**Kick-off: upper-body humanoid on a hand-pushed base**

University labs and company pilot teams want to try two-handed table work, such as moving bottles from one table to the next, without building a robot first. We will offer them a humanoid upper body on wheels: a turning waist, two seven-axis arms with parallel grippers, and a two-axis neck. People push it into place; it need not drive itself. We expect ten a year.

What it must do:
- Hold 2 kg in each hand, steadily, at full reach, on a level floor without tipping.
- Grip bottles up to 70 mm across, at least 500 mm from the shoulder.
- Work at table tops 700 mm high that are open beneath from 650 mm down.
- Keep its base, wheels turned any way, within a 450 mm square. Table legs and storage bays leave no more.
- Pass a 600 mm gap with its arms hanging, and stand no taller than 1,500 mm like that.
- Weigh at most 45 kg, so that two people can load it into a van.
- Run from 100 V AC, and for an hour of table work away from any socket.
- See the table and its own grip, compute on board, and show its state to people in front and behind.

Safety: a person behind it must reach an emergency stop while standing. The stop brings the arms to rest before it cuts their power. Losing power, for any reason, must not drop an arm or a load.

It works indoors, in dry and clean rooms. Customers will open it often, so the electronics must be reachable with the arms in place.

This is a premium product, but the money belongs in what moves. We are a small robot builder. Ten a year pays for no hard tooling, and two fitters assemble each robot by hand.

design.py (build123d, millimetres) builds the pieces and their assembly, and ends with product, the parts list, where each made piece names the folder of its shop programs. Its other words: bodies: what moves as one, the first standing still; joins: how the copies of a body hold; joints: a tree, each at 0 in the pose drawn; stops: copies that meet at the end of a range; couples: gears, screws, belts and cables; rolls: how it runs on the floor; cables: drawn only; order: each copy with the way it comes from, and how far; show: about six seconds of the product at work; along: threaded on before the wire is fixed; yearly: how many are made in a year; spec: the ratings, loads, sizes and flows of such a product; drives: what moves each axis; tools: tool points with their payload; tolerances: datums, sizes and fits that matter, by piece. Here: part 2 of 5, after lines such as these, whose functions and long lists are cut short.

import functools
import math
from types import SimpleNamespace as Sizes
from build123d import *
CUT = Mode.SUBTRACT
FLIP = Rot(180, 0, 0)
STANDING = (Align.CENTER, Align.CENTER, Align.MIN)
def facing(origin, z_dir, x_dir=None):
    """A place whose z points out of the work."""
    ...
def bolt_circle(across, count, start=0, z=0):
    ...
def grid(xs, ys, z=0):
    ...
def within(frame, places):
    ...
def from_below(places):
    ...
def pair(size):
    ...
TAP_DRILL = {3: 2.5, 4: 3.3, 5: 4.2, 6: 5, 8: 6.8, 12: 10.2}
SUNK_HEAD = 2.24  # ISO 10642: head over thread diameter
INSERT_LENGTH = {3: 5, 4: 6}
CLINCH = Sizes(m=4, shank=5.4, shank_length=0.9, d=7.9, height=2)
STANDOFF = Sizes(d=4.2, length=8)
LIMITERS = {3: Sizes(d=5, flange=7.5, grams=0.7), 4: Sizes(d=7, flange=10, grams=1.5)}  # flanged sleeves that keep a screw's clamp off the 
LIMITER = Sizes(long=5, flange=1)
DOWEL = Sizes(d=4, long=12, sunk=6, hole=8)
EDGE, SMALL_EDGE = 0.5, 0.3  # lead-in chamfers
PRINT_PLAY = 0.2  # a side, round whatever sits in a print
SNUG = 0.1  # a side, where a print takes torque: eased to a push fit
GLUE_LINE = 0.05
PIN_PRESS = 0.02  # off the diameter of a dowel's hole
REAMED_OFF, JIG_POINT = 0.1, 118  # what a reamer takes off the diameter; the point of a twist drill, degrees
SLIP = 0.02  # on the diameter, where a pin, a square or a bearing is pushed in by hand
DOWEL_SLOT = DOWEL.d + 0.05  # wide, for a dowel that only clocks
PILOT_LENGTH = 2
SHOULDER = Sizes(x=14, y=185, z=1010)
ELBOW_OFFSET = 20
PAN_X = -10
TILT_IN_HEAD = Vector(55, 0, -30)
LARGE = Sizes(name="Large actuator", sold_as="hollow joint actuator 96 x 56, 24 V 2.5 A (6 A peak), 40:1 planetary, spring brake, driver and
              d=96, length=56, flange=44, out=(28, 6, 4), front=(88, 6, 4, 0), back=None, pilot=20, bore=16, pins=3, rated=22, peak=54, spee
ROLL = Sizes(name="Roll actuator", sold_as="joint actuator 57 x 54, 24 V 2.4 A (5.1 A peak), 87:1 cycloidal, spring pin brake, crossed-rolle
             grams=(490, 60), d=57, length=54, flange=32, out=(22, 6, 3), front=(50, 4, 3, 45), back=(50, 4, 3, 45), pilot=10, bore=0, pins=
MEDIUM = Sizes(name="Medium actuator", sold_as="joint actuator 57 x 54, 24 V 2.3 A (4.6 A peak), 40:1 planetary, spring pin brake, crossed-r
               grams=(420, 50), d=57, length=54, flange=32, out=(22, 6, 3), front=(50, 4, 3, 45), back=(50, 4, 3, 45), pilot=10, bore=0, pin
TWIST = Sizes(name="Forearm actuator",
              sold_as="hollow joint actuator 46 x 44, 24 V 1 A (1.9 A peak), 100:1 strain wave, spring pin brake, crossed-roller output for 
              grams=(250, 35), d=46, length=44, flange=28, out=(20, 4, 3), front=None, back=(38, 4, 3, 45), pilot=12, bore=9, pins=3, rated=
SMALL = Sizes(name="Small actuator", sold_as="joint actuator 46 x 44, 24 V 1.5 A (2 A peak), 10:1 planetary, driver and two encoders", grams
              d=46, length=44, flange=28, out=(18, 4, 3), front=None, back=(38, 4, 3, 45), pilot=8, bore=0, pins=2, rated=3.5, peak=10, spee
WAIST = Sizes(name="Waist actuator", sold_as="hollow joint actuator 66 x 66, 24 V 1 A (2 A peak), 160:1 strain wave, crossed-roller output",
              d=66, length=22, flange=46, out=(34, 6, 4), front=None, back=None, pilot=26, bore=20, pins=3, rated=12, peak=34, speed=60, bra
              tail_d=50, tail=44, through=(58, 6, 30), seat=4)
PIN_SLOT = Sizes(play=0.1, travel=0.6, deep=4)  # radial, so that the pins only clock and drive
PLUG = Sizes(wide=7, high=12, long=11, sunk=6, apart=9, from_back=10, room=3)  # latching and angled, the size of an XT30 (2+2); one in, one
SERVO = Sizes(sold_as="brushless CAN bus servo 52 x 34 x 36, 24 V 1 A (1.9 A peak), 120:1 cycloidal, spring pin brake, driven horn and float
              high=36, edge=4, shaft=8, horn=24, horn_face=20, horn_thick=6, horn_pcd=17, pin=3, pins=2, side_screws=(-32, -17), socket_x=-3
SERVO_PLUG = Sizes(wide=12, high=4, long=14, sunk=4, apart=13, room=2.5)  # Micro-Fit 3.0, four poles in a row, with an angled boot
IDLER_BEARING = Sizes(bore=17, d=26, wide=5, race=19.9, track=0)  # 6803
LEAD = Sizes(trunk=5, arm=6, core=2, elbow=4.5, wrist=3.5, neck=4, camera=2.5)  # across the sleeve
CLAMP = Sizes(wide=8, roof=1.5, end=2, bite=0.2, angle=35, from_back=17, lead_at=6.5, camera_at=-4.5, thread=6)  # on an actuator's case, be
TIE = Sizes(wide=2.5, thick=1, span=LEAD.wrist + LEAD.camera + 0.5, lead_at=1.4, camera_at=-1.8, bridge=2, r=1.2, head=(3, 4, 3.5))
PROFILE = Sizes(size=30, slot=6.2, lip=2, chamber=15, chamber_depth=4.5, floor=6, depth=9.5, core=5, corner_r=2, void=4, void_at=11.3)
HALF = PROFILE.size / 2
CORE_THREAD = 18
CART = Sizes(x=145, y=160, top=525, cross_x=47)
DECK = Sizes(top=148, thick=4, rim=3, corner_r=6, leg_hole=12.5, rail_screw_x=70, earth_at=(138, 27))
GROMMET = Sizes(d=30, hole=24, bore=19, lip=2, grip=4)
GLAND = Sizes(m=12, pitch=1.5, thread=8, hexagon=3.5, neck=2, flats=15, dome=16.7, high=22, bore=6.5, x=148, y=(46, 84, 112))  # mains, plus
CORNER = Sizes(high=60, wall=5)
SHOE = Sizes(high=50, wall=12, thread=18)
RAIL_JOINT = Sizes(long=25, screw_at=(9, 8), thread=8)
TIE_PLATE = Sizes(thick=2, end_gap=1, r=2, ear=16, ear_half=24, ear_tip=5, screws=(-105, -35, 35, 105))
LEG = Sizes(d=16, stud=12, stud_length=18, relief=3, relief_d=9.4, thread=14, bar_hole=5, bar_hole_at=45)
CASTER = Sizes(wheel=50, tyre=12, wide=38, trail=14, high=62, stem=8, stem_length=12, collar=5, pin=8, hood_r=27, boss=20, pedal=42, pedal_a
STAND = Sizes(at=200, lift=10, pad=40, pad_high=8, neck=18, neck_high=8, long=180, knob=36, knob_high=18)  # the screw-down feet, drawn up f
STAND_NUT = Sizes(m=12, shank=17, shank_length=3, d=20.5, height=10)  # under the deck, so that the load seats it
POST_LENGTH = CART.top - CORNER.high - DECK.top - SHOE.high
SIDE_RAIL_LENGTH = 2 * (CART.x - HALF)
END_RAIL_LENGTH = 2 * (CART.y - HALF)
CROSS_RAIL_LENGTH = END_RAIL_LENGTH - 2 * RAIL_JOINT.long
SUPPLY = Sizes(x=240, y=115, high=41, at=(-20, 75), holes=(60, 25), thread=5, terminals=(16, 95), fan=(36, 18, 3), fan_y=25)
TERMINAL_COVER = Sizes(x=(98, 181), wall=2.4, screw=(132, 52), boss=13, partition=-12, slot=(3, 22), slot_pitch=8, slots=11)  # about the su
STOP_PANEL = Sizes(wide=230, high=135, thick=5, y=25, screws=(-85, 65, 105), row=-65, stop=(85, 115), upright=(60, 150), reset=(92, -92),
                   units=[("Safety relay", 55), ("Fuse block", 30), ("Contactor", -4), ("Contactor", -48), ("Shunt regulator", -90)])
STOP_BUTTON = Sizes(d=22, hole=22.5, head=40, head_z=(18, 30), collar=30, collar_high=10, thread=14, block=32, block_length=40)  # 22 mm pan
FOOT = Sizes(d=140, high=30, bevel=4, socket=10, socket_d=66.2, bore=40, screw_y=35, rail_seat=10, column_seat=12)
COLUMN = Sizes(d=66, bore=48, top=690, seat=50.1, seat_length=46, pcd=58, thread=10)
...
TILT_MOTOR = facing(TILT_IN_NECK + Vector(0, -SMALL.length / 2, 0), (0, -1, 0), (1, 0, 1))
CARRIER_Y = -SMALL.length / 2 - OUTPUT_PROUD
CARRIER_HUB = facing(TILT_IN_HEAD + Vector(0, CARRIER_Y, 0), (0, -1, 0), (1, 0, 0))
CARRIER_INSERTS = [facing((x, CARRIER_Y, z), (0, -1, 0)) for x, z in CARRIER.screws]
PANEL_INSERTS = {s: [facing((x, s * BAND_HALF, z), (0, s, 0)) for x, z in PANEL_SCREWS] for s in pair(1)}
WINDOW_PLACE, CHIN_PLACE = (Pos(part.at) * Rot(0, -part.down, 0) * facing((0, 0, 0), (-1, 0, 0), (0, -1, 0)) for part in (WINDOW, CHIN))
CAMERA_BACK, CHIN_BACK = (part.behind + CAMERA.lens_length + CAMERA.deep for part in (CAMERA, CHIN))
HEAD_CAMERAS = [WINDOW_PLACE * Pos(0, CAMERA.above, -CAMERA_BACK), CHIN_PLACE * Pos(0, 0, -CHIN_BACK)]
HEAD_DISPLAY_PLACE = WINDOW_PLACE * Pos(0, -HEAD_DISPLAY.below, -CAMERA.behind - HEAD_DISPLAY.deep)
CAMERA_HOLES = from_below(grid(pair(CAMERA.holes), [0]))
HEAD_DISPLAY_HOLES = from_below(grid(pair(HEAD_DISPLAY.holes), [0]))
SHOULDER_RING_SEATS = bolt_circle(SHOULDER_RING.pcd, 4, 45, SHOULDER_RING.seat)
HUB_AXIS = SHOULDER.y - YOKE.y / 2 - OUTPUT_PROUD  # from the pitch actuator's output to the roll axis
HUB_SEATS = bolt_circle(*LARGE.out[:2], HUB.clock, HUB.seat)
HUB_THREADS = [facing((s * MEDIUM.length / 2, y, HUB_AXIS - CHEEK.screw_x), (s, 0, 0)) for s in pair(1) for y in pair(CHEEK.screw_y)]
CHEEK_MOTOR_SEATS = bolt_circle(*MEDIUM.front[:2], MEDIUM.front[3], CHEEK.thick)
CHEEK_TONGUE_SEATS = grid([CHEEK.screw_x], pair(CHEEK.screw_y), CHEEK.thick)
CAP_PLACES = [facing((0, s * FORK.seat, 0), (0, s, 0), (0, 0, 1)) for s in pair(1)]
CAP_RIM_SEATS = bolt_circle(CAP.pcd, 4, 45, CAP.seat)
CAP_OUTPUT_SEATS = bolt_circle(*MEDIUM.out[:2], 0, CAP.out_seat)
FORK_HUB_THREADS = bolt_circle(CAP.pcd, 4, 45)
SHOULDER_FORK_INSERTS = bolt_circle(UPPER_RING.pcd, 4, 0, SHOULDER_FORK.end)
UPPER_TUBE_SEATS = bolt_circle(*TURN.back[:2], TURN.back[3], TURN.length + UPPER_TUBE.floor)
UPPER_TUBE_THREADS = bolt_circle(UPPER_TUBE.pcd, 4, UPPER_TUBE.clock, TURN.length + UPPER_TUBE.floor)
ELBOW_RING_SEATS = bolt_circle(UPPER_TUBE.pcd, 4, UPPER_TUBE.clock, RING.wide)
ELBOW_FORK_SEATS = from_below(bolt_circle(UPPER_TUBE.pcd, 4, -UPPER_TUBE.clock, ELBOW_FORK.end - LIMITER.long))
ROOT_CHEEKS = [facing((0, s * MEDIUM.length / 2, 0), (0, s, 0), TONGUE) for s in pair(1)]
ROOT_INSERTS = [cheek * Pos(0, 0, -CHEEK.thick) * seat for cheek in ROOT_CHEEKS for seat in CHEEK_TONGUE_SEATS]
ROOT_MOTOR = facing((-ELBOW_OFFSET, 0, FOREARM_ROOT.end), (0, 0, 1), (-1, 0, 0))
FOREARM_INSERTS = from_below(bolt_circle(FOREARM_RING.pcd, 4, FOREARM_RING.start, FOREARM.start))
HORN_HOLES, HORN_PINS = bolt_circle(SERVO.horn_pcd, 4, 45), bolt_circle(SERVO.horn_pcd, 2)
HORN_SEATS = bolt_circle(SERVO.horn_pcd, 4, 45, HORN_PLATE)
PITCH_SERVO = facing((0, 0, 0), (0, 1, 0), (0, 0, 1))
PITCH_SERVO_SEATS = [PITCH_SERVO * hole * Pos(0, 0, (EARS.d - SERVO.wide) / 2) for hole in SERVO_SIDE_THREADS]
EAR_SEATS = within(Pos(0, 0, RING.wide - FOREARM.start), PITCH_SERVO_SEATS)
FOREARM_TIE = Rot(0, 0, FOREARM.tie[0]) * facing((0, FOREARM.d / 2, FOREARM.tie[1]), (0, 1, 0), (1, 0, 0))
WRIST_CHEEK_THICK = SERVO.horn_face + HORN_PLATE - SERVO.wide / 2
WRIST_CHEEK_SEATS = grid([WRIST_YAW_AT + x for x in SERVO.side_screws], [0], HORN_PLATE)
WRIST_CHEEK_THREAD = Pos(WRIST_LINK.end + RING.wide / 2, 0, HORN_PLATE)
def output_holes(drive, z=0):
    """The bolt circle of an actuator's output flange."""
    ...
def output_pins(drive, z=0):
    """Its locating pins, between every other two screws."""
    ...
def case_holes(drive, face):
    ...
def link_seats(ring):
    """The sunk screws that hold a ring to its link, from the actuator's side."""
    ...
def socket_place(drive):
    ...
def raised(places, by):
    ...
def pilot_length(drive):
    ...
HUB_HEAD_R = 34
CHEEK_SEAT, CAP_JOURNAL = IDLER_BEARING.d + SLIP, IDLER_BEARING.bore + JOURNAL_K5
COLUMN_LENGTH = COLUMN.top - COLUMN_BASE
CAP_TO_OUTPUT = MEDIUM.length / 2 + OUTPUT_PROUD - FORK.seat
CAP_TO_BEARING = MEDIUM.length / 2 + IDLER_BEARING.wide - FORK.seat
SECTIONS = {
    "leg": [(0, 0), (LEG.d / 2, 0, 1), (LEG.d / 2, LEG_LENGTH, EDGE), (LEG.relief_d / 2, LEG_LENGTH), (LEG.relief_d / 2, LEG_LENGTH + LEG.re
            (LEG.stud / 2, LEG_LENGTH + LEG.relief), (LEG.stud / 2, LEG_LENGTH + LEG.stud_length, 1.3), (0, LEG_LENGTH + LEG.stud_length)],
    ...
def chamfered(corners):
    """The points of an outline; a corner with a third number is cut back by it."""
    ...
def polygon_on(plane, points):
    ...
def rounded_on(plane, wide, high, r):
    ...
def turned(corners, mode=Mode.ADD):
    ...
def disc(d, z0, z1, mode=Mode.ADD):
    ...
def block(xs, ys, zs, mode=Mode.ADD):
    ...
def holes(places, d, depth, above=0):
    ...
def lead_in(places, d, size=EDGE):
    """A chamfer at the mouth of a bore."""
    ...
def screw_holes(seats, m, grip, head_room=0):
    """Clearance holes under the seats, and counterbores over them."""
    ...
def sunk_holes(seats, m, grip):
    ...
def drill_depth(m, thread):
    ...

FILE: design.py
def tapped_holes(places, m, thread):
    """Blind threads; the tap drill goes three pitches deeper."""
    holes(places, m, thread)
    holes(places, TAP_DRILL[m], drill_depth(m, thread))


def insert_holes(places, m):
    holes(places, m + 1, INSERT_LENGTH[m] + 2)


def pilot_seat(place, d, depth=PILOT_LENGTH + EDGE):
    """Takes a turned pilot in a printed piece."""
    holes([place], d + 2 * PRINT_PLAY, depth)
    lead_in([place], d + 2 * PRINT_PLAY)


def reamed_holes(places, d, depth):
    """Blind; they end in the point of the drill that goes before the reamer."""
    r = (d - REAMED_OFF) / 2
    holes(places, d, depth)
    with Locations(*raised(places, -depth)):
        Cone(0, r, r / math.tan(math.radians(JIG_POINT / 2)), align=(Align.CENTER, Align.CENTER, Align.MAX), mode=CUT)


def pin_slot_outline(place, wide):
    with BuildSketch(Plane(place)) as outline:
        SlotCenterToCenter(PIN_SLOT.travel, wide)
    return outline.sketch


def pin_slots(places, wide, depth):
    """Slots along each place's x, with a lead-in."""
    for place in places:
        extrude(pin_slot_outline(place, wide), -depth, mode=CUT)
        loft([pin_slot_outline(place, wide + 2 * SMALL_EDGE), pin_slot_outline(place * Pos(0, 0, -SMALL_EDGE), wide)], mode=CUT)


def output_slot_places(drive, face=Pos()):
    return within(face, from_below(output_pins(drive)))


def output_slots(drive, face=Pos(), play=PIN_SLOT.play):
    """Take the pins of an actuator's output, whose flange lies at the place `face`."""
    pin_slots(output_slot_places(drive, face), drive.out[2] + play, PIN_SLOT.deep)


def pins(places, d, length):
    with Locations(*places):
        disc(d, 0, length - SMALL_EDGE)
        with Locations((0, 0, length - SMALL_EDGE)):
            Cone(d / 2, d / 2 - SMALL_EDGE, SMALL_EDGE, align=STANDING)


def tie_band(place, play=0):
    """The loop of a cable tie, round a bridge of the print and the leads that lie on it along the place's y."""
    section = Plane(place * facing((0, 0, (LEAD.wrist - TIE.bridge) / 2), (0, 1, 0), (1, 0, 0)))
    wide, high = TIE.span, LEAD.wrist + TIE.bridge
    with BuildSketch(section) as band:
        RectangleRounded(wide + 2 * (TIE.thick + play), high + 2 * (TIE.thick + play), TIE.r + TIE.thick + play)
        RectangleRounded(wide, high, TIE.r, mode=CUT)
    return band.sketch


def tie_tunnel(place):
    extrude(tie_band(place, 2 * PRINT_PLAY), TIE.wide / 2 + 2 * PRINT_PLAY, both=True, mode=CUT)


def limiter_holes(seats, m, head_room):
    holes(seats, LIMITERS[m].d, LIMITER.long)
    holes(seats, LIMITERS[m].flange + 2 * PRINT_PLAY, 0, head_room)


def plug_window(socket, half=None):
    """Lets an actuator's two plugs through a link's wall"""
    wide = 2 * half if half else PLUG.apart + PLUG.wide + 2 * PLUG.room
    extrude(rounded_on(Plane(socket * Pos(0, 0, -PLUG.room)), wide, PLUG.high + 2 * PLUG.room, PLUG.room), 2 * PLUG.long, mode=CUT)


def oval(z, half_x, half_y, fullness, x=0):
    """A section between an ellipse (fullness 2) and a rectangle."""
    points = []
    for k in range(24):
        c, s = math.cos(k * math.pi / 12), math.sin(k * math.pi / 12)
        r = (abs(c) ** fullness + abs(s) ** fullness) ** (-1 / fullness)
        points.append(Vector(x + half_x * r * c, half_y * r * s, z))
    return Face(Wire([Edge.make_spline(points, periodic=True, parameters=list(range(25)))]))


# ---------------------------------------------------------------- cart
def slot_outline():
    """One T-slot of the profile, opening toward +y."""
    half = [(PROFILE.slot / 2, HALF), (PROFILE.slot / 2, HALF - PROFILE.lip), (PROFILE.chamber / 2, HALF - PROFILE.lip),
            (PROFILE.chamber / 2, HALF - PROFILE.chamber_depth), (PROFILE.floor / 2, HALF - PROFILE.depth)]
    return [*half, *((-x, y) for x, y in reversed(half))]


@functools.cache
def profile_section():
    slot = polygon_on(Plane.XY, slot_outline())
    with BuildSketch() as section:
        RectangleRounded(PROFILE.size, PROFILE.size, PROFILE.corner_r)
        with PolarLocations(0, 4):
            add(slot, mode=CUT)
        with GridLocations(2 * PROFILE.void_at, 2 * PROFILE.void_at, 2, 2):
            Circle(PROFILE.void / 2, mode=CUT)
        Circle(PROFILE.core / 2, mode=CUT)
    return section.sketch


def profile_ends(length):
    return [FLIP, Pos(0, 0, length)]


def tapped_profile(length):
    with BuildPart() as part:
        extrude(profile_section(), length)
        holes(profile_ends(length), 6, CORE_THREAD)
    return part.part


def make_post():
    return tapped_profile(POST_LENGTH)


def make_end_rail():
    return tapped_profile(END_RAIL_LENGTH)


def make_cross_rail():
    return tapped_profile(CROSS_RAIL_LENGTH)


def make_side_rail():
    with BuildPart() as part:
        add(tapped_profile(SIDE_RAIL_LENGTH))
        screw_holes(SIDE_RAIL_SEATS, 6, PROFILE.size, PROFILE.depth)
    return part.part


def make_deck_rail():
    with BuildPart() as part:
        extrude(profile_section(), SIDE_RAIL_LENGTH)
    return part.part


def make_corner_block():
    with BuildPart() as part:
        block(pair(HALF), pair(HALF), (-CORNER.high, 0))
        screw_holes([*CORNER_RAIL_SEATS, CORNER_POST_SEAT], 6, CORNER.wall, CORNER.high)
    return part.part


def make_post_shoe():
    with BuildPart() as part:
        block(pair(HALF), pair(HALF), (0, SHOE.high))
        screw_holes([SHOE_SEAT], 6, SHOE.wall)
        holes([FLIP], TAP_DRILL[LEG.stud], SHOE.high - SHOE.wall)
        holes([FLIP], LEG.stud, SHOE.thread)
    return part.part


def make_rail_joint():
    with BuildPart() as part:
        block(pair(HALF), pair(HALF), (0, RAIL_JOINT.long))
        screw_holes([FLIP], 6, RAIL_JOINT.long)
        tapped_holes([JOINT_THREAD], 4, RAIL_JOINT.thread)
    return part.part


def make_tie_plate():
    ear = polygon_on(Plane.XY, [(-TIE_PLATE.ear_half, 0), (-TIE_PLATE.ear_tip, -TIE_PLATE.ear), (TIE_PLATE.ear_tip, -TIE_PLATE.ear), (TIE_PLATE.ear_half, 0)])
    with BuildPart() as part:
        with BuildSketch() as outline:
            Rectangle(SIDE_RAIL_LENGTH - 2 * TIE_PLATE.end_gap, PROFILE.size)
            with Locations(*grid(TIE_EAR_X, [-HALF])):
                add(ear)
            fillet(outline.vertices(), TIE_PLATE.r)
        extrude(amount=TIE_PLATE.thick)
        screw_holes(TIE_RAIL_SEATS, 5, TIE_PLATE.thick)
        screw_holes(TIE_EAR_SEATS, 4, TIE_PLATE.thick)
    return part.part


def make_deck():
    with BuildPart() as part:
        with BuildSketch():
            RectangleRounded(2 * (CART.x + HALF + DECK.rim), 2 * (CART.y + HALF + DECK.rim), DECK.corner_r)
            for post, foot in zip(POST_PLACES, STAND_PLACES):
                SlotArc(Edge.make_line(post.position, foot.position), STAND.pad)
            with Locations(*POST_PLACES):
                Circle(DECK.leg_hole / 2, mode=CUT)
        extrude(amount=DECK.thick)
        screw_holes(DECK_RAIL_SEATS, 5, DECK.thick)
        screw_holes([*SUPPLY_SEATS, *TERMINAL_COVER_SEATS], 4, DECK.thick)
        holes([EARTH_SEAT], 4, DECK.thick)
        holes(ANCHOR_THREADS, 5, DECK.thick)
        holes(GLAND_SEATS, GLAND.m, DECK.thick)
        holes(STAND_PLACES, STAND_NUT.shank, 0, DECK.thick)
    return part.part


def make_terminal_cover():
    """Shuts the supply's terminals in, under the deck, with a wall between mains and 24 V"""
    (start, end), wall = TERMINAL_COVER.x, TERMINAL_COVER.wall
    half, deep = SUPPLY.y / 2 + PRINT_PLAY, SUPPLY.high + PRINT_PLAY
    with BuildPart() as part:
        with Locations(SUPPLY.at):
            block((start, end), pair(half + wall), (-deep - wall, 0))
            fillet([*part.edges().filter_by(Axis.Z).group_by(Axis.X)[-1]], wall)
            block((start, end - wall), pair(half), (-deep, 0), CUT)
            with Locations((end, 0, -deep / 2)), GridLocations(0, TERMINAL_COVER.slot_pitch, 1, TERMINAL_COVER.slots):
                Box(3 * wall, *TERMINAL_COVER.slot, mode=CUT)
            with Locations((SUPPLY.x / 2 + PRINT_PLAY, TERMINAL_COVER.partition)):
                block((0, end - wall - SUPPLY.x / 2), pair(wall / 2), (-deep, 0))
                block((-SUPPLY.terminals[0], 0), pair(wall / 2), (-deep, -SUPPLY.high / 2 - PRINT_PLAY))
        with Locations(*TERMINAL_COVER_INSERTS):
            disc(TERMINAL_COVER.boss, -TERMINAL_COVER.boss, 0)
        insert_holes(TERMINAL_COVER_INSERTS, 4)
    return part.part


def make_caster_leg():
    with BuildPart() as part:
        turned(SECTIONS["leg"])
        tapped_holes([FLIP], CASTER.stem, LEG.thread)
        holes([LEG_BAR_HOLE], LEG.bar_hole, LEG.d)  # for a tommy bar
    return part.part


def make_stop_panel():
    """Carries the lower stop button, the reset button and the switchgear behind the cart, and cools the shunt regulator"""
    with BuildPart() as part:
        with BuildSketch():
            with Locations((0, HALF - STOP_PANEL.high / 2)):
                RectangleRounded(STOP_PANEL.wide, STOP_PANEL.high, TRAY.r)
            with Locations((STOP_PANEL.stop[0], STOP_PANEL.stop[1] + (STOP_BUTTON.head - STOP_PANEL.upright[1]) / 2)):
                RectangleRounded(*STOP_PANEL.upright, TRAY.r)  # lifts the stop button to where a standing person reaches it
            with Locations(STOP_PANEL.stop, STOP_PANEL.reset):
                Circle(STOP_BUTTON.hole / 2, mode=CUT)
        extrude(amount=STOP_PANEL.thick)
        screw_holes(PANEL_RAIL_SEATS, 5, STOP_PANEL.thick)
        screw_holes(PANEL_UNIT_SEATS, 4, STOP_PANEL.thick)
    return part.part


# ---------------------------------------------------------------- column
def make_column_foot():
    with BuildPart() as part:
        turned(SECTIONS["foot"])
        screw_holes(FOOT_RAIL_SEATS, 5, FOOT.rail_seat, FOOT.high)
        screw_holes(FOOT_COLUMN_SEATS, 4, FOOT.high - FOOT.socket - FOOT.column_seat, FOOT.column_seat)
    return part.part


COLUMN_FOOT_THREADS = from_below(bolt_circle(COLUMN.pcd, 6, 30))
COLUMN_TOP_THREADS = bolt_circle(*WAIST.through, COLUMN_LENGTH)


def make_column():
    with BuildPart() as part:
        turned(SECTIONS["column"])
        tapped_holes(COLUMN_FOOT_THREADS, 4, COLUMN.thread)
        tapped_holes(COLUMN_TOP_THREADS, 3, COLUMN.thread)
    return part.part


def make_waist_hub():
    with BuildPart() as part:
        turned(SECTIONS["waist hub"])
        screw_holes(output_holes(WAIST, WAIST_HUB.high), 4, WAIST_HUB.high)
        output_slots(WAIST)
        reamed_holes([Pos(0, 0, WAIST_HUB.high) * WAIST_DOWEL], DOWEL.d - PIN_PRESS, DOWEL.hole)
    return part.part


# ---------------------------------------------------------------- torso frame
def make_base_plate():
    with BuildPart() as part:
        with BuildSketch():
            RectangleRounded(BASE_PLATE.x, BASE_PLATE.y, BASE_PLATE.r)
            Circle(WAIST.pilot / 2, mode=CUT)
        extrude(amount=BASE_PLATE.thick)
        lead_in([FLIP], WAIST.pilot)
        screw_holes(output_holes(WAIST, BASE_PLATE.thick), 4, BASE_PLATE.thick)
        screw_holes(BASE_SPINE_SEATS, 6, BASE_PLATE.thick)
        pin_slots([WAIST_DOWEL * FLIP], DOWEL_SLOT, BASE_PLATE.thick)
    return part.part


def make_spine():
    return tapped_profile(SPINE_LENGTH)


def make_yoke_plate():
    with BuildPart() as part:
        with BuildSketch():
            Rectangle(YOKE.x, YOKE.y)
            Circle(YOKE.port / 2, mode=CUT)
            with Locations(*grid([0], pair(YOKE.window_y - YOKE.r))):
                RectangleRounded(*YOKE.window, YOKE.r, mode=CUT)
        extrude(amount=YOKE.thick)
        screw_holes(YOKE_SPINE_SEATS, 6, YOKE.thick)
        tapped_holes(YOKE_THREADS, 5, YOKE.thread)
        reamed_holes(YOKE_DOWELS, DOWEL.d - PIN_PRESS, DOWEL.hole)
    return part.part


def make_shoulder_plate():
    half = SHOULDER_PLATE.half
    with BuildPart() as part:
        with BuildSketch() as outline:
            Polygon(*half, *((-x, y) for x, y in reversed(half)), align=None)
            fillet(outline.vertices(), SHOULDER_PLATE.r)
            Circle(SHOULDER_PLATE.bore / 2, mode=CUT)
        extrude(amount=SHOULDER_PLATE.thick)
        lead_in([Pos(0, 0, SHOULDER_PLATE.thick), FLIP], SHOULDER_PLATE.bore)
        screw_holes([*PLATE_YOKE_SEATS, *PLATE_BAR_SEATS], 5, SHOULDER_PLATE.thick)
        screw_holes(PLATE_MOTOR_SEATS, 4, SHOULDER_PLATE.thick)
        holes(PLATE_RING_THREADS, 4, SHOULDER_PLATE.thick)
        holes([PLATE_DOWEL_HOLE], DOWEL.d + SLIP, SHOULDER_PLATE.thick)
        lead_in([PLATE_DOWEL_HOLE], DOWEL.d + SLIP, SMALL_EDGE)
        pin_slots([PLATE_DOWEL_SLOT], DOWEL_SLOT, SHOULDER_PLATE.thick)
    return part.part


def make_tie_bar():
    with BuildPart() as part:
        Box(TIE_BAR.size, YOKE.y, TIE_BAR.size)
        tapped_holes(BAR_END_THREADS, 5, TIE_BAR.thread)
        holes([*BAR_SHELF_THREADS, *BAR_COVER_THREADS], 4, TIE_BAR.size)
    return part.part


def make_neck_shelf():
    with BuildPart() as part:
        with BuildSketch():
            RectangleRounded(NECK_SHELF.long, NECK_SHELF.wide, NECK_SHELF.r)
        extrude(amount=NECK_SHELF.thick)
        screw_holes(SHELF_BAR_SEATS, 4, NECK_SHELF.thick)
        screw_holes(SHELF_MOTOR_SEATS, 3, NECK_SHELF.thick)
        holes(SHELF_COLLAR_THREADS, 3, NECK_SHELF.thick)
    return part.part


def tray(bottom_half, top_half):
    high = TRAY.top - TRAY.bottom
    with BuildPart() as part:
        with BuildSketch() as outline:
            Polygon((-bottom_half, 0), (bottom_half, 0), (top_half, high), (-top_half, high), align=None)
            fillet(outline.vertices(), TRAY.r)
            with Locations((0, TRAY.port_z - TRAY.bottom)):
                SlotOverall(*TRAY.port, mode=CUT)
        extrude(amount=TRAY.thick)
        screw_holes(TRAY_SPINE_SEATS, 5, TRAY.thick)
    return part.part


def make_front_tray():
    with BuildPart() as part:
        add(tray(*TRAY.front_half))
        screw_holes(GPU_SEATS, 3, TRAY.thick)
        screw_holes(TRAY_SHELL_SEATS, 4, TRAY.thick)
    return part.part


def make_rear_tray():
    with BuildPart() as part:
        add(tray(TRAY.rear_half, TRAY.rear_half))
        with Locations(*(Pos(y, z - TRAY.bottom) for y, z in TIE_SLOT.at)), GridLocations(TIE_SLOT.apart, 0, 2, 1):
            Box(*TIE_SLOT.size, 2 * TRAY.thick, mode=CUT)  # for the ties that grip the harnesses
        holes(TRAY_STANDOFF_PLACES, STANDOFF.d, TRAY.thick)
        holes(TRAY_CLINCH_PLACES, CLINCH.shank, TRAY.thick)
    return part.part


def make_power_board():
    with BuildPart() as part:
        extrude(rounded_on(Plane.XY, BOARD.wide, BOARD.high, BOARD.r), BOARD.thick)
        holes(BOARD_HOLES, BOARD.hole, 0, BOARD.thick)
    return part.part


# ---------------------------------------------------------------- torso shells, about the waist axis at floor level
FAR = 300


def torso_section(z, front, back, half, crown, r):
    front_edge, back_edge = front + 1.5 * crown, back - crown / 3
    with BuildSketch(Plane.XY.offset(z)) as section:
        with BuildLine():
            ThreePointArc((front_edge, -half), (front, 0), (front_edge, half))
            Line((front_edge, half), (back_edge, half))
            ThreePointArc((back_edge, half), (back, 0), (back_edge, -half))
            Line((back_edge, -half), (front_edge, -half))
        make_face()
        fillet(section.vertices(), r)
    return section.sketch.face()


@functools.cache
def torso_form(inset=0):
    """The torso's outer body, or the one that lies so far inside it."""
    low, high = TORSO_ROWS[0][0], TORSO_ROWS[-1][0]
    sections = [torso_section(z + inset * (high + low - 2 * z) / (high - low), front + inset, back - inset, half - inset, crown, r - inset)
                for z, front, back, half, crown, r in TORSO_ROWS]
    with BuildPart() as part:
        loft(sections)
    return part.part


@functools.cache
def ahead_of_parting():
    with BuildPart() as part:
        with BuildSketch(Plane.XZ):
            with BuildLine():
                Spline(*PARTING)
                Polyline(PARTING[-1], (-FAR, PARTING[-1][1]), (-FAR, PARTING[0][1]), PARTING[0])
            make_face()
        extrude(amount=FAR, both=True)
    return part.part


@functools.cache
def trough(grown):
    """The slanted U that the collar lines."""
    slope = math.radians(COLLAR.slope)
    plane = Plane(COLLAR.tip, (0, 1, 0), (math.cos(slope), 0, math.sin(slope)))
    with BuildPart() as part:
        with BuildSketch(plane):
            with Locations((0, FAR / 2)):
                RectangleRounded(2 * (COLLAR.half + grown), FAR + 2 * grown, COLLAR.r + grown)
        extrude(amount=FAR, both=True)
    return part.part


@functools.cache
def nape(grown):
    """The top of the back, which is a piece of its own."""
    with BuildPart() as part:
        plane = Plane((0, 0, COLLAR.nape_z + FAR / 2), (0, 1, 0), (1, 0, 0))
        extrude(rounded_on(plane, 2 * (COLLAR.nape_half + grown), FAR + 2 * grown, BOSS + grown), FAR)
        add(ahead_of_parting().moved(Pos(PRINT_PLAY - grown - 0.4, 0, 0) if grown else Pos(PRINT_PLAY, 0, 0)), mode=CUT)
    return part.part


def torso_wall(round_collar):
    with BuildPart() as part:
        add(torso_form())
        add(torso_form(WALL), mode=CUT)
        add(trough(round_collar), mode=CUT)
    return part.part


def flared(half, taper, start):
    """A strip along +x whose flanks, `half` off the origin, lean outward by `taper`."""
    lean = math.radians(taper)
    flank = [(x, half / math.cos(lean) + x * math.tan(lean)) for x in (start, FAR / 2)]
    return polygon_on(Plane.XY, [*((x, -y) for x, y in flank), *reversed(flank)])


def way_out(d, taper=0):
    """A hole that is open toward +x."""
    strip = flared(d / 2, taper, -d / 2 * math.sin(math.radians(taper)))
    with BuildSketch() as notch:
        Circle(d / 2)
        add(strip)
    return notch.sketch


SHOULDER_AXIS = facing((SHOULDER.x, 0, SHOULDER.z), (0, 1, 0), (1, 0, 0))
PAN_AXIS = Pos(PAN_X, 0, PAN_FACE)


def chest_side(axis, d, play=0, taper=0):
    """What lies ahead of the parting, less the tongue that fills the way out of a hole."""
    tongue = flared(d / 2 - PRINT_PLAY, taper, TONGUE_AT)
    with BuildPart() as part:
        add(ahead_of_parting().moved(Pos(play, 0, 0)))
        extrude(axis * tongue, FAR / 2, both=True, mode=CUT)
    return part.part


def make_chest_shell():
    """Every opening runs out at its rear edge: with the back cover and four screws off and the head level, it slides forward between the arms."""
    shoulder, waist, lead_slot = way_out(SHOULDER_HOLE, TONGUE_TAPER), way_out(WAIST_HOLE), way_out(WAIST_LEADS.slot)
    with BuildPart() as ribs:
        for y, z in SHELL_SCREWS:
            block((-HALF - TRAY.thick - BOSS, -HALF - TRAY.thick), (y - math.copysign(BOSS / 2, y), math.copysign(FAR, y)), (z - BOSS / 2, z + BOSS / 2))
        add(torso_form(WALL / 2), mode=Mode.INTERSECT)
    with BuildPart() as seams:
        block((-FAR, -FAR / 4), pair(CHEST_SEAM.half), (CHEST_SEAM.z - CHEST_SEAM.wide / 2, CHEST_SEAM.z + CHEST_SEAM.wide / 2))
        block((-FAR, -FAR / 4), pair(CHEST_SEAM.wide / 2), (CHEST_SEAM.low, CHEST_SEAM.high))
        add(torso_form(CHEST_SEAM.deep), mode=CUT)
    with BuildPart() as part:
        add(torso_wall(GLUE_LINE))
        add(ahead_of_parting(), mode=Mode.INTERSECT)
        add(ribs.part)
        add(seams.part, mode=CUT)
        insert_holes(SHELL_INSERTS, 4)
        extrude(SHOULDER_AXIS * shoulder, FAR, both=True, mode=CUT)
        with BuildSketch(Plane.XY.offset(TORSO_ROWS[0][0])):
            add(waist)
            with Locations((INLET.x, 0)), GridLocations(0, INLET.pitch, 1, INLET.count):
                SlotOverall(INLET.long, INLET.wide)
            with Locations(*grid([WAIST_LEADS.x], pair(WAIST_LEADS.y))):
                add(lead_slot)
        extrude(amount=BOSS, both=True, mode=CUT)
    return part.part


def make_back_cover():
    with BuildPart() as bosses:
        with Locations(*COVER_SEATS):
            disc(BOSS, -COVER_GRIP, FAR / 4)
        with Locations(*FAN_INSERTS):
            disc(FAN.boss, -FAR / 4, 0)
        with Locations(*FAN_PLACES):
            disc(FAN.size, -FAR / 4, 0)
            disc(FAN.duct, -FAR / 4, 0, CUT)
        add(torso_form(WALL / 2), mode=Mode.INTERSECT)
    with BuildPart() as pod, Locations(COVER_BUTTON):
        disc(COVER_STOP.d, -COVER_STOP.skirt, COVER_STOP.thick)
        block((-COVER_STOP.d, 0), pair(COVER_STOP.d / 2), (-COVER_STOP.skirt, COVER_STOP.thick))
    pod = pod.part - torso_form(WALL / 2)
    with BuildSketch() as grille:
        with GridLocations(FAN.slot_pitch, 0, FAN.slots, 1):
            Rectangle(FAN.slot, FAN.size)
        Circle(FAN.duct / 2 - EDGE, mode=Mode.INTERSECT)
    with BuildPart() as part:
        add(torso_wall(PRINT_PLAY))
        add(chest_side(SHOULDER_AXIS, SHOULDER_HOLE, taper=TONGUE_TAPER), mode=CUT)
        holes([SHOULDER_AXIS], SHOULDER_HOLE, FAR, FAR)
        add(nape(PRINT_PLAY), mode=CUT)
        with Locations((0, 0, TORSO_ROWS[0][0])):
            disc(WAIST_HOLE, -BOSS, BOSS, CUT)
        for place in FAN_PLACES:
            extrude(place * grille.sketch, FAR, dir=(1, 0, 0), mode=CUT)
        add(bosses.part)
        with Locations(*DISPLAY_SEATS):
            disc(BACK_DISPLAY.pad_d, -BACK_DISPLAY.pad, 0)
        screw_holes(DISPLAY_SEATS, 4, BACK_DISPLAY.pad, BOSS)
        screw_holes(COVER_SEATS, 4, COVER_GRIP, FAR)
        insert_holes(FAN_INSERTS, 3)
        with Locations(COVER_GROMMET):
            disc(COVER_PORT.boss, -COVER_PORT.outside, COVER_PORT.inside)
            disc(GROMMET.hole, 0, GROMMET.grip, CUT)
            disc(GROMMET.d + 1, -BOSS, 0, CUT)
            disc(GROMMET.d + 1, GROMMET.grip, 2 * BOSS, CUT)
        add(pod)
        with Locations(COVER_BUTTON):
            disc(COVER_STOP.bore, -COVER_STOP.skirt, 0, CUT)
            disc(STOP_BUTTON.hole, 0, COVER_STOP.thick, CUT)
            with Locations((-COVER_STOP.d / 2, 0, COVER_STOP.port_z)):
                Box(COVER_STOP.d, *COVER_STOP.port, mode=CUT)
    return part.part

def make_collar():
    """Lines the chest shell round the neck, and comes off with it."""
    neck = way_out(COLLAR.neck_hole)
    with BuildPart() as part:
        add(torso_form())
        add(trough(0), mode=Mode.INTERSECT)
        add(trough(-COLLAR.wall), mode=CUT)
        add(ahead_of_parting(), mode=Mode.INTERSECT)
        extrude(PAN_AXIS * neck, FAR, both=True, mode=CUT)
    return part.part


def make_nape():
    """Closes the collar behind the neck."""
    with BuildPart() as roll:
        add(torso_form().moved(Pos(0, 0, COLLAR.nape_rise)))
        add(nape(0), mode=Mode.INTERSECT)
        add(torso_form(WALL), mode=CUT)
    with BuildPart() as part:
        add(torso_form())
        add(trough(0), mode=Mode.INTERSECT)
        add(chest_side(PAN_AXIS, COLLAR.neck_hole, PRINT_PLAY), mode=CUT)
        add(roll.part)
        with Locations(*COLLAR_SEATS):
            disc(BOSS - 1, -COVER_GRIP, COLLAR.boss)
        add(trough(-COLLAR.wall), mode=CUT)
        screw_holes(COLLAR_SEATS, 3, COVER_GRIP, FAR)
        holes([PAN_AXIS], COLLAR.neck_hole, FAR, FAR)
        extrude(Pos(COLLAR.port_x, 0, PAN_FACE) * Rot(0, 0, 180) * way_out(COLLAR.port), FAR, both=True, mode=CUT)
    return part.part


# ---------------------------------------------------------------- neck and head
NECK_MOTOR_SEATS = raised(within(TILT_MOTOR, case_holes(SMALL, "back")), NECK.seat)


def make_neck_post():
    """The tilt actuator's rear end sits in a cup, from which a web runs down into the post."""
    side = Plane.XZ.offset(-SMALL.length / 2 - NECK.cheek)
    axis, root = Vector(TILT_IN_NECK.X, TILT_IN_NECK.Z), Vector(NECK.root_at)
    across = (root - axis).normalized().rotate(Axis.Z, math.degrees(math.acos((NECK.cup - NECK.root) / 2 / (root - axis).length)))
    back = across.rotate(Axis.Z, 2 * across.get_signed_angle(root - axis, Vector(0, 0, 1)))
    with BuildSketch(side) as web:
        with Locations(axis):
            Circle(NECK.cup / 2)
        with Locations(root):
            Circle(NECK.root / 2)
        Polygon(axis + back * NECK.cup / 2, root + back * NECK.root / 2, root + across * NECK.root / 2, axis + across * NECK.cup / 2, align=None)
    with BuildPart() as part:
        loft([oval(z, half_x, half_y, fullness, x) for z, x, half_x, half_y, fullness in NECK_ROWS])
        extrude(web.sketch, NECK.cheek + NECK.cup_long, dir=side.z_dir)
        holes([TILT_MOTOR], SMALL.d + 2 * PRINT_PLAY, SMALL.length, SMALL.length)
        plug_window(TILT_MOTOR * socket_place(SMALL))
        pins([FLIP], SMALL.pilot - PRINT_PLAY, pilot_length(SMALL))
        disc(NECK.bore, NECK.floor, FAR, CUT)
        screw_holes(output_holes(SMALL, NECK.floor), 3, NECK.floor)
        output_slots(SMALL, play=2 * SNUG)
        screw_holes(NECK_MOTOR_SEATS, 3, NECK.seat, NECK.cheek)
    return part.part


def egg_section(y, scale, inset):
    kx, kz = (scale - inset / half for half in EGG_HALF)
    return Face(Wire([Edge.make_spline([Vector(x * kx, y, z * kz) for x, z in EGG], periodic=True)]))


@functools.cache
def band_form(inset=0):
    """The band's outer body; the ones inside it run past its edges."""
    with BuildPart() as part:
        loft([egg_section(y * (1 + inset / 100), scale, inset) for y, scale in BAND_ROWS])
    return part.part


@functools.cache
def panel_form(inset=0):
    with BuildPart() as part:
        loft([egg_section(y - inset * (1.2 - scale), scale, inset * scale) for y, scale in PANEL_ROWS])
    return part.part


def lugs(points, y0, y1):
    """Webs that reach from each screw outward to the band's wall."""
    with BuildPart() as part:
        with BuildSketch(Plane.XZ.offset(-y1)):
            for x, z in points:
                out = Vector(x, z).normalized() * 4 * LUG
                SlotArc(Edge.make_line((x, z), (x + out.X, z + out.Y)), LUG)
        extrude(amount=y1 - y0)
        add(band_form(WALL / 2), mode=Mode.INTERSECT)
    return part.part


def make_head_band():
    pane = Plane(WINDOW_PLACE).offset(-WINDOW.sunk)
    with BuildPart() as frame:
        extrude(rounded_on(Plane(WINDOW_PLACE).offset(-WINDOW.frame_depth), WINDOW.wide + 2 * WINDOW.frame, WINDOW.high + 2 * WINDOW.frame, WINDOW.r + WINDOW.frame), 2 * LUG)
        add(band_form(WALL / 2), mode=Mode.INTERSECT)
    webs = [lugs(PANEL_SCREWS, -BAND_HALF, LUG_DEPTH - BAND_HALF), lugs(PANEL_SCREWS, BAND_HALF - LUG_DEPTH, BAND_HALF), lugs(CARRIER.screws, CARRIER_Y, CARRIER_Y + LUG_DEPTH)]
    with BuildPart() as part:
        add(band_form())
        add(band_form(WALL), mode=CUT)
        add([frame.part, *webs])
        insert_holes([*PANEL_INSERTS[-1], *PANEL_INSERTS[1], *CARRIER_INSERTS], 3)
        extrude(rounded_on(pane, WINDOW.wide + 2 * PRINT_PLAY, WINDOW.high + 2 * PRINT_PLAY, WINDOW.r + PRINT_PLAY), 2 * LUG, mode=CUT)
        extrude(rounded_on(pane, WINDOW.wide - 2 * WINDOW.ledge, WINDOW.high - 2 * WINDOW.ledge, WINDOW.r), -LUG, mode=CUT)
        holes([CHIN_PLACE], CHIN.hole, LUG, LUG)
        with Locations(TILT_IN_HEAD):
            block((-NECK_OPENING.ahead, FAR), pair(NECK_OPENING.half), (-FAR, NECK_OPENING.above), CUT)
    return part.part


@functools.cache
def make_right_panel():
    seats = raised(PANEL_INSERTS[1], PANEL_SEAT)
    with BuildPart() as bosses:
        with Locations(*PANEL_INSERTS[1]):
            disc(LUG, 0, BAND_HALF)
        add(panel_form(WALL / 2), mode=Mode.INTERSECT)
    with BuildPart() as part:
        add(panel_form())
        add(panel_form(WALL), mode=CUT)
        add(bosses.part)
        screw_holes(seats, 3, PANEL_SEAT, BAND_HALF)
    return part.part


def make_left_panel():
    right = make_right_panel()
    with BuildPart() as part:
        add(mirror(right, Plane.XZ, mode=Mode.PRIVATE))
    return part.part


def make_face_window():
    with BuildPart() as part:
        extrude(rounded_on(Plane.XY, WINDOW.wide, WINDOW.high, WINDOW.r), WINDOW.thick)
    return part.part


DISPLAY_PAD = CAMERA_BACK - CAMERA.behind - HEAD_DISPLAY.deep
HEAD_CAMERA_SEATS = [camera * hole * Pos(0, 0, CARRIER.shelf) for camera in HEAD_CAMERAS for hole in CAMERA_HOLES]
HEAD_DISPLAY_SEATS = raised(within(HEAD_DISPLAY_PLACE, HEAD_DISPLAY_HOLES), DISPLAY_PAD + CARRIER.shelf + 1)


def make_head_carrier():
    """Joins the tilt actuator to the band, and holds cameras and display"""
    hub, outer = (TILT_IN_HEAD.X, TILT_IN_HEAD.Z), CARRIER.thick - CARRIER_Y
    shelves = [((place * Pos(0, 0, -back - CARRIER.arm / 4)).position) for place, back in ((WINDOW_PLACE, CAMERA_BACK), (CHIN_PLACE, CHIN_BACK))]
    with BuildPart() as part:
        with BuildSketch(Plane.XZ.offset(-CARRIER_Y)):
            for end in [*CARRIER.screws, *((p.X, p.Z) for p in shelves)]:
                SlotArc(Edge.make_line(hub, end), CARRIER.arm)
            with Locations(hub):
                Circle(CARRIER.hub / 2)
        extrude(amount=CARRIER.thick)
        with Locations(WINDOW_PLACE * Pos(0, 0, -CAMERA_BACK)):
            block((-CARRIER.shelf_half, outer), (-WINDOW.high / 2 + 3, WINDOW.high / 2 + 2), (-CARRIER.shelf, 0))
        with Locations(CHIN_PLACE * Pos(0, 0, -CHIN_BACK)):
            block((-CAMERA.size / 2, outer), pair(CAMERA.size / 2 - 2), (-CARRIER.shelf, 0))
        with Locations(*HEAD_DISPLAY_SEATS):
            disc(LUG - 3, -DISPLAY_PAD - CARRIER.shelf - 1, 0)
        pins([CARRIER_HUB * FLIP], SMALL.pilot - PRINT_PLAY, pilot_length(SMALL))
        screw_holes([*raised(CARRIER_INSERTS, CARRIER.thick), *within(CARRIER_HUB, output_holes(SMALL, CARRIER.thick))], 3, CARRIER.thick)
        output_slots(SMALL, CARRIER_HUB, 2 * SNUG)
        screw_holes(HEAD_CAMERA_SEATS, 2, CARRIER.shelf)
        screw_holes(HEAD_DISPLAY_SEATS, 2, DISPLAY_PAD + CARRIER.shelf + 1)
    return part.part


# ---------------------------------------------------------------- shoulder and elbow
def make_shoulder_ring():
    with BuildPart() as part:
        turned(SECTIONS["shoulder ring"])
        screw_holes(SHOULDER_RING_SEATS, 4, SHOULDER_RING.seat, SHOULDER_RING.long)
    return part.part


HUB_HEAD_Z = (HUB_AXIS - CHEEK.tongue, HUB_AXIS - CHEEK.root)


def hub_head_outline():
    return rounded_on(Plane.XY, MEDIUM.length, 2 * CHEEK.half, 1)


def make_shoulder_hub():
    head = hub_head_outline()
    with BuildPart() as part:
        turned(SECTIONS["shoulder hub"])
        with BuildSketch(Plane.XY.offset(HUB_HEAD_Z[0])):
            Circle(HUB_HEAD_R + 1)
            add(head, mode=CUT)
        extrude(amount=CHEEK.tongue, mode=CUT)
        screw_holes(HUB_SEATS, 4, HUB.seat, CHEEK.tongue)
        tapped_holes(HUB_THREADS, 4, CHEEK.thread)
        output_slots(LARGE, Rot(0, 0, HUB.clock))
        block(pair(HUB.slot / 2), (0, HUB_HEAD_R), (HUB.slot_floor, HUB_AXIS), CUT)  # the leads are laid in with their plugs on
    return part.part


@functools.cache
def cheek_outline(grown=0):
    """A disc with a tongue along x; the flanks are tangent to the disc."""
    r, corner = CHEEK.r + grown, Vector(CHEEK.tongue + grown, CHEEK.half + grown)
    angle = math.atan2(corner.Y, corner.X) + math.acos(r / corner.length)
    touch = (r * math.cos(angle), r * math.sin(angle))
    with BuildSketch() as outline:
        with BuildLine():
            ThreePointArc(touch, (-r, 0), (touch[0], -touch[1]))
            Polyline((touch[0], -touch[1]), (corner.X, -corner.Y), corner, touch)
        make_face()
        fillet(outline.vertices().group_by(Axis.X)[-1], CHEEK.corner_r)
    return outline.sketch


def cheek(hole):
    with BuildPart() as part:
        extrude(cheek_outline(), CHEEK.thick, dir=(0, 0, 1))
        disc(hole, 0, CHEEK.thick, CUT)
        lead_in([Pos(0, 0, CHEEK.thick)], hole, SMALL_EDGE)
        sunk_holes(CHEEK_MOTOR_SEATS, 3, CHEEK.thick)
        sunk_holes(CHEEK_TONGUE_SEATS, 4, CHEEK.thick)
    return part.part


def make_drive_cheek():
    return cheek(CHEEK.boss_hole)


def make_idler_cheek():
    return cheek(CHEEK_SEAT)


@functools.cache
def cap_square(grown=0):
    """The square by which a cap sits in its fork hub; its flats face the rim screws."""
    size = CAP_SQUARE.flats + 2 * grown
    return rounded_on(Plane.XY.rotated((0, 0, 45)), size, size, CAP_SQUARE.r + grown)


def cap(section):
    square = cap_square(-SLIP)
    with BuildPart() as part:
        turned(section)
        with BuildSketch():
            Circle(CAP.d / 2)
            add(square, mode=CUT)
        extrude(amount=-CAP_SQUARE.long, mode=CUT)
        with BuildSketch(*CAP_RIM_SEATS):
            SlotCenterPoint((CAP.notch / 2, 0), (0, 0), CAP.notch)
        extrude(amount=CAP.thick, mode=CUT)
        screw_holes(CAP_RIM_SEATS, 3, CAP.seat)
    return part.part


def make_drive_cap():
    with BuildPart() as part:
        add(cap(SECTIONS["drive cap"]))
        screw_holes(CAP_OUTPUT_SEATS, 3, CAP.out_seat - CAP_TO_OUTPUT, CAP.boss)
        output_slots(MEDIUM, Pos(0, 0, CAP_TO_OUTPUT))
    return part.part


CAP_JACK, IDLER_CAP_LENGTH = Pos(0, 0, CAP.thick), CAP.thick - CAP_TO_BEARING + IDLER_BEARING.wide


def make_idler_cap():
    with BuildPart() as part:
        add(cap(SECTIONS["idler cap"]))
        holes([CAP_JACK], CAP.jack, IDLER_CAP_LENGTH)  # a screw in this thread jacks the cap out, with its bearing
    return part.part


@functools.cache
def fork_hub_outline(grown=0):
    with BuildSketch() as outline:
        Circle(FORK_HUB.d / 2 + grown)
        with PolarLocations(FORK_HUB.lobe_at, FORK_HUB.lobes):
            Circle(FORK_HUB.lobe / 2 + grown)
    return outline.sketch


def make_fork_hub():
    """Takes a cap's square and rim screws, and spreads the torque into the fork by its lobes and epoxy"""
    outline, socket, mouth, throat = fork_hub_outline(), cap_square(), cap_square(EDGE), Pos(0, 0, -EDGE) * cap_square()
    with BuildPart() as part:
        extrude(outline, -FORK_HUB.thick)
        extrude(socket, -FORK_HUB.thick, mode=CUT)
        loft([mouth, throat], mode=CUT)
        holes(FORK_HUB_THREADS, 3, FORK_HUB.thick)
    return part.part


def fork(sizes):
    """Two round cheeks on the y axis that flow into a round end along z."""
    pocket = fork_hub_outline(PRINT_PLAY)
    with BuildPart() as part:
        loft([oval(*row) for row in sizes.rows])
        barrel = [(0, -FORK.outside), (sizes.r, -FORK.outside, 1), (sizes.r, FORK.outside, 1), (0, FORK.outside)]
        revolve(polygon_on(Plane.XY, chamfered(barrel)), Axis.Y)
        block(pair(FAR), pair(FORK.gap), (-FAR, FORK.floor), CUT)
        holes(CAP_PLACES, CAP.d + 2 * PRINT_PLAY, 0, CAP.thick)
        for place in CAP_PLACES:
            extrude(place * pocket, FORK.seat - FORK.gap, dir=-Plane(place).z_dir, mode=CUT)
    return part.part


def make_shoulder_fork():
    end = SHOULDER_FORK.end
    with BuildPart() as part:
        add(fork(SHOULDER_FORK))
        disc(SHOULDER_FORK.bore, FORK.floor, end - SHOULDER_FORK.floor, CUT)
        pilot_seat(Pos(0, 0, end), UPPER_RING.spigot, SHOULDER_FORK.floor)
        insert_holes(SHOULDER_FORK_INSERTS, UPPER_RING.m)
    return part.part


def output_ring(ring):
    """Screwed to an actuator's output, metal on metal, and to the inserts of the next link; the leads pass its bore."""
    with BuildPart() as part:
        turned(SECTIONS[ring.name.lower()])
        screw_holes(output_holes(ring.drive, RING.seat), 3, RING.seat, RING.wide)
        sunk_holes(link_seats(ring), ring.m, RING.wide)
        output_slots(ring.drive)
    return part.part


def make_upper_ring():
    return output_ring(UPPER_RING)


UPPER_MOTOR = FLIP


def make_upper_arm_tube():
    """Holds the arm turn actuator metal on metal, and is its heat sink."""
    with BuildPart() as part:
        turned(SECTIONS["upper arm tube"])
        screw_holes(UPPER_TUBE_SEATS, 3, UPPER_TUBE.floor)
        holes(UPPER_TUBE_THREADS, 4, UPPER_TUBE.floor)
    return part.part


def make_elbow_ring():
    with BuildPart() as part:
        turned(SECTIONS["elbow ring"])
        screw_holes(ELBOW_RING_SEATS, 4, RING.wide + PILOT_LENGTH)
    return part.part


def make_elbow_fork():
    crook = polygon_on(Plane.XZ, [(ELBOW_FORK.crook, FORK.floor), (2 * ELBOW_FORK.crook, FORK.floor), (2 * ELBOW_FORK.crook, FORK.floor + ELBOW_FORK.crook)])
    ahead, half, deep = ELBOW_FORK.groove
    with BuildPart() as part:
        add(fork(ELBOW_FORK))
        extrude(crook, FORK.gap, both=True, mode=CUT)
        block((-FAR, ahead), pair(half), (FORK.floor, FORK.floor + deep), CUT)  # the leads and their clamp pass under the heel
        disc(RING.bore, FORK.floor, ELBOW_FORK.end, CUT)
        pilot_seat(Pos(0, 0, ELBOW_FORK.end), RING.elbow_spigot)
        limiter_holes(ELBOW_FORK_SEATS, 4, ELBOW_FORK.end - LIMITER.long - FORK.floor)
    return part.part


def lead_clamp(drive, lead):
    """A saddle on an actuator's case that nips the drive lead and the camera lead, so that the joint's motion never reaches a plug"""
    grooves = ((CLAMP.lead_at, lead), (CLAMP.camera_at, LEAD.camera))
    with BuildPart() as part:
        with BuildSketch(Plane.XZ) as section:
            with Locations((CLAMP.camera_at - LEAD.camera / 2 - CLAMP.end, -1)):
                Rectangle(CLAMP.lead_at - CLAMP.camera_at + (lead + LEAD.camera) / 2 + 2 * CLAMP.end, lead + CLAMP.roof + 1, align=Align.MIN)
            fillet(section.vertices().group_by(Axis.Y)[-1], CLAMP.roof)
            for x, d in grooves:
                with Locations((x, -CLAMP.bite)):
                    SlotOverall(2 * d, d, rotation=90, mode=CUT)
        extrude(amount=CLAMP.wide / 2, both=True)
        holes([facing((0, 0, -drive.d / 2), (1, 0, 0))], drive.d, drive.length, drive.length)
        screw_holes([Pos(0, 0, lead + CLAMP.roof)], 3, 2 * lead)
    return part.part


def make_shoulder_clamp():
    return lead_clamp(ROLL, LEAD.arm)


def make_elbow_clamp():
    return lead_clamp(MEDIUM, LEAD.elbow)


# ---------------------------------------------------------------- forearm and wrist
ROOT_MOTOR_SEATS = raised(within(ROOT_MOTOR, case_holes(TWIST, "back")), LIMITER.long)


def make_forearm_root():
    with BuildPart() as chamber:
        extrude(polygon_on(Plane.XZ, ROOT_CHAMBER.outline), ROOT_CHAMBER.mouth, both=True)
        for side in pair(1):
            block(pair(FAR), (side * ROOT_CHAMBER.half, side * FAR), (ROOT_CHAMBER.mouth_z, FAR), CUT)
    with BuildPart() as part:
        loft([oval(*row, -ELBOW_OFFSET) for row in FOREARM_ROOT.rows])
        holes(ROOT_CHEEKS[:1], 2 * CHEEK.root, FAR, FAR)
        for place in ROOT_CHEEKS:
            extrude(place * cheek_outline(PRINT_PLAY), 2 * CHEEK.thick, dir=Plane(place).z_dir, mode=CUT)
        insert_holes(ROOT_INSERTS, 4)
        holes([ROOT_MOTOR], TWIST.d + 2 * PRINT_PLAY, TWIST.length)
        lead_in([ROOT_MOTOR], TWIST.d + 2 * PRINT_PLAY)
        limiter_holes(ROOT_MOTOR_SEATS, 3, TWIST.length)
        for down in (0, ROOT_CHAMBER.window_z):
            plug_window(Pos(0, 0, -down) * ROOT_MOTOR * socket_place(TWIST), ROOT_CHAMBER.half if down else None)
        add(chamber.part, mode=CUT)
    return part.part


def make_forearm_ring():
    with BuildPart() as part:
        add(output_ring(FOREARM_RING))
        with BuildSketch(Plane.XY.offset(RING.wide)):
            Circle(FOREARM_RING.d / 2)
            Rectangle(FOREARM_RING.d, 2 * EARS.half, mode=CUT)
            Rectangle(EARS.gap, FOREARM_RING.d / 2)
        extrude(amount=EARS.high, mode=CUT)
        lead_in([Pos(0, 0, FOREARM_RING.top)], TWIST.bore)
        sunk_holes(EAR_SEATS, 3, EARS.d / 2)
    return part.part


def wrist_wedge(gape):
    """What is left of a link on one side of the wrist pitch axis, so that the two can fold."""
    reach = FOREARM.d
    rise = reach * math.tan(math.radians(gape))
    return polygon_on(Plane.XZ, [(0, 0), (reach, rise), (-reach, rise)])


def servo_pocket(place, start):
    """Open toward the servo's nose, with a window from which its two plugs stand out."""
    section = rounded_on(Plane(place * facing((start, 0, 0), (1, 0, 0), (0, 1, 0))), SERVO.wide + 2 * SNUG, SERVO.high + 2 * PRINT_PLAY, SERVO.edge)
    extrude(section, 2 * FOREARM.d, mode=CUT)
    with Locations(place):
        block((start, SERVO.socket_x + SERVO_PLUG.high / 2 + 1), pair((SERVO_PLUG.apart + SERVO_PLUG.wide) / 2 + SERVO_PLUG.room), (0, FOREARM.d), CUT)


def make_forearm_tube():
    """A sleeve over the forearm ring's ears and the wrist pitch servo."""
    inner, ear_top, (window, window_top) = SERVO.horn_face - FOREARM.play, FOREARM.start + EARS.high + PRINT_PLAY, FOREARM.lead_window
    with BuildPart() as ears:
        disc(EARS.d + 2 * PRINT_PLAY, FOREARM.start, ear_top)
        block(pair(FAR), pair(FAR), (FOREARM.ear_window, ear_top))
        block(pair(FAR), pair(EARS.half + PRINT_PLAY), pair(FAR), Mode.INTERSECT)
    with BuildPart() as ball:
        Sphere(FOREARM.ball)
        block(pair(FOREARM.d), pair(inner), (-FOREARM.d, FOREARM.nose), Mode.INTERSECT)
    with BuildPart() as part:
        disc(FOREARM.d, FOREARM.start, 0)
        extrude(wrist_wedge(-FOREARM.gape), FOREARM.d, both=True, mode=Mode.INTERSECT)
        add(ball.part)
        holes([facing((0, s * inner, 0), (0, s, 0)) for s in pair(1)], 2 * (FOREARM.ear + FOREARM.play), 0, FOREARM.d)
        servo_pocket(PITCH_SERVO, -SERVO.tail - PRINT_PLAY)
        block(pair(SERVO.wide / 2 + SNUG), pair(SERVO.horn_face), (-SERVO.nose, FOREARM.d), CUT)
        add(ears.part, mode=CUT)
        disc(FOREARM.floor_bore, FOREARM.start, 0, CUT)
        block(pair(window), (0, FOREARM.d), (FOREARM.start, window_top), CUT)
        insert_holes(FOREARM_INSERTS, FOREARM_RING.m)
        holes(PITCH_SERVO_SEATS[:2], SUNK_HEAD * 3 + 4 * PRINT_PLAY, 1, FOREARM.d)
        tie_tunnel(FOREARM_TIE)
    return part.part


def horn_holes():
    """For a servo horn's pilot, pins and screws."""
    disc(SERVO.shaft, 0, HORN_PLATE, CUT)
    lead_in([FLIP], SERVO.shaft, SMALL_EDGE)
    pin_slots(from_below(HORN_PINS), SERVO.pin + PIN_SLOT.play, HORN_PLATE)
    sunk_holes(HORN_SEATS, 3, HORN_PLATE)


@functools.cache
def wrist_cheek_outline():
    with BuildSketch() as outline:
        Circle(WRIST_CHEEK.r)
        Rectangle(WRIST_CHEEK.end, 2 * WRIST_CHEEK.half, align=(Align.MIN, Align.CENTER))
        fillet(outline.vertices(), 2)
    return outline.sketch


def make_wrist_cheek():
    """From a horn of the pitch servo to the yaw servo's case, metal on metal"""
    outline = wrist_cheek_outline()
    with BuildPart() as part:
        extrude(Pos(0, 0, HORN_PLATE) * outline, WRIST_CHEEK_THICK, dir=(0, 0, -1))
        block((-FAR, WRIST_CHEEK.step), pair(FAR), (-WRIST_CHEEK_THICK, 0), CUT)
        horn_holes()
        sunk_holes(WRIST_CHEEK_SEATS, 3, WRIST_CHEEK_THICK)
        holes([WRIST_CHEEK_THREAD], 3, WRIST_CHEEK_THICK)
    return part.part
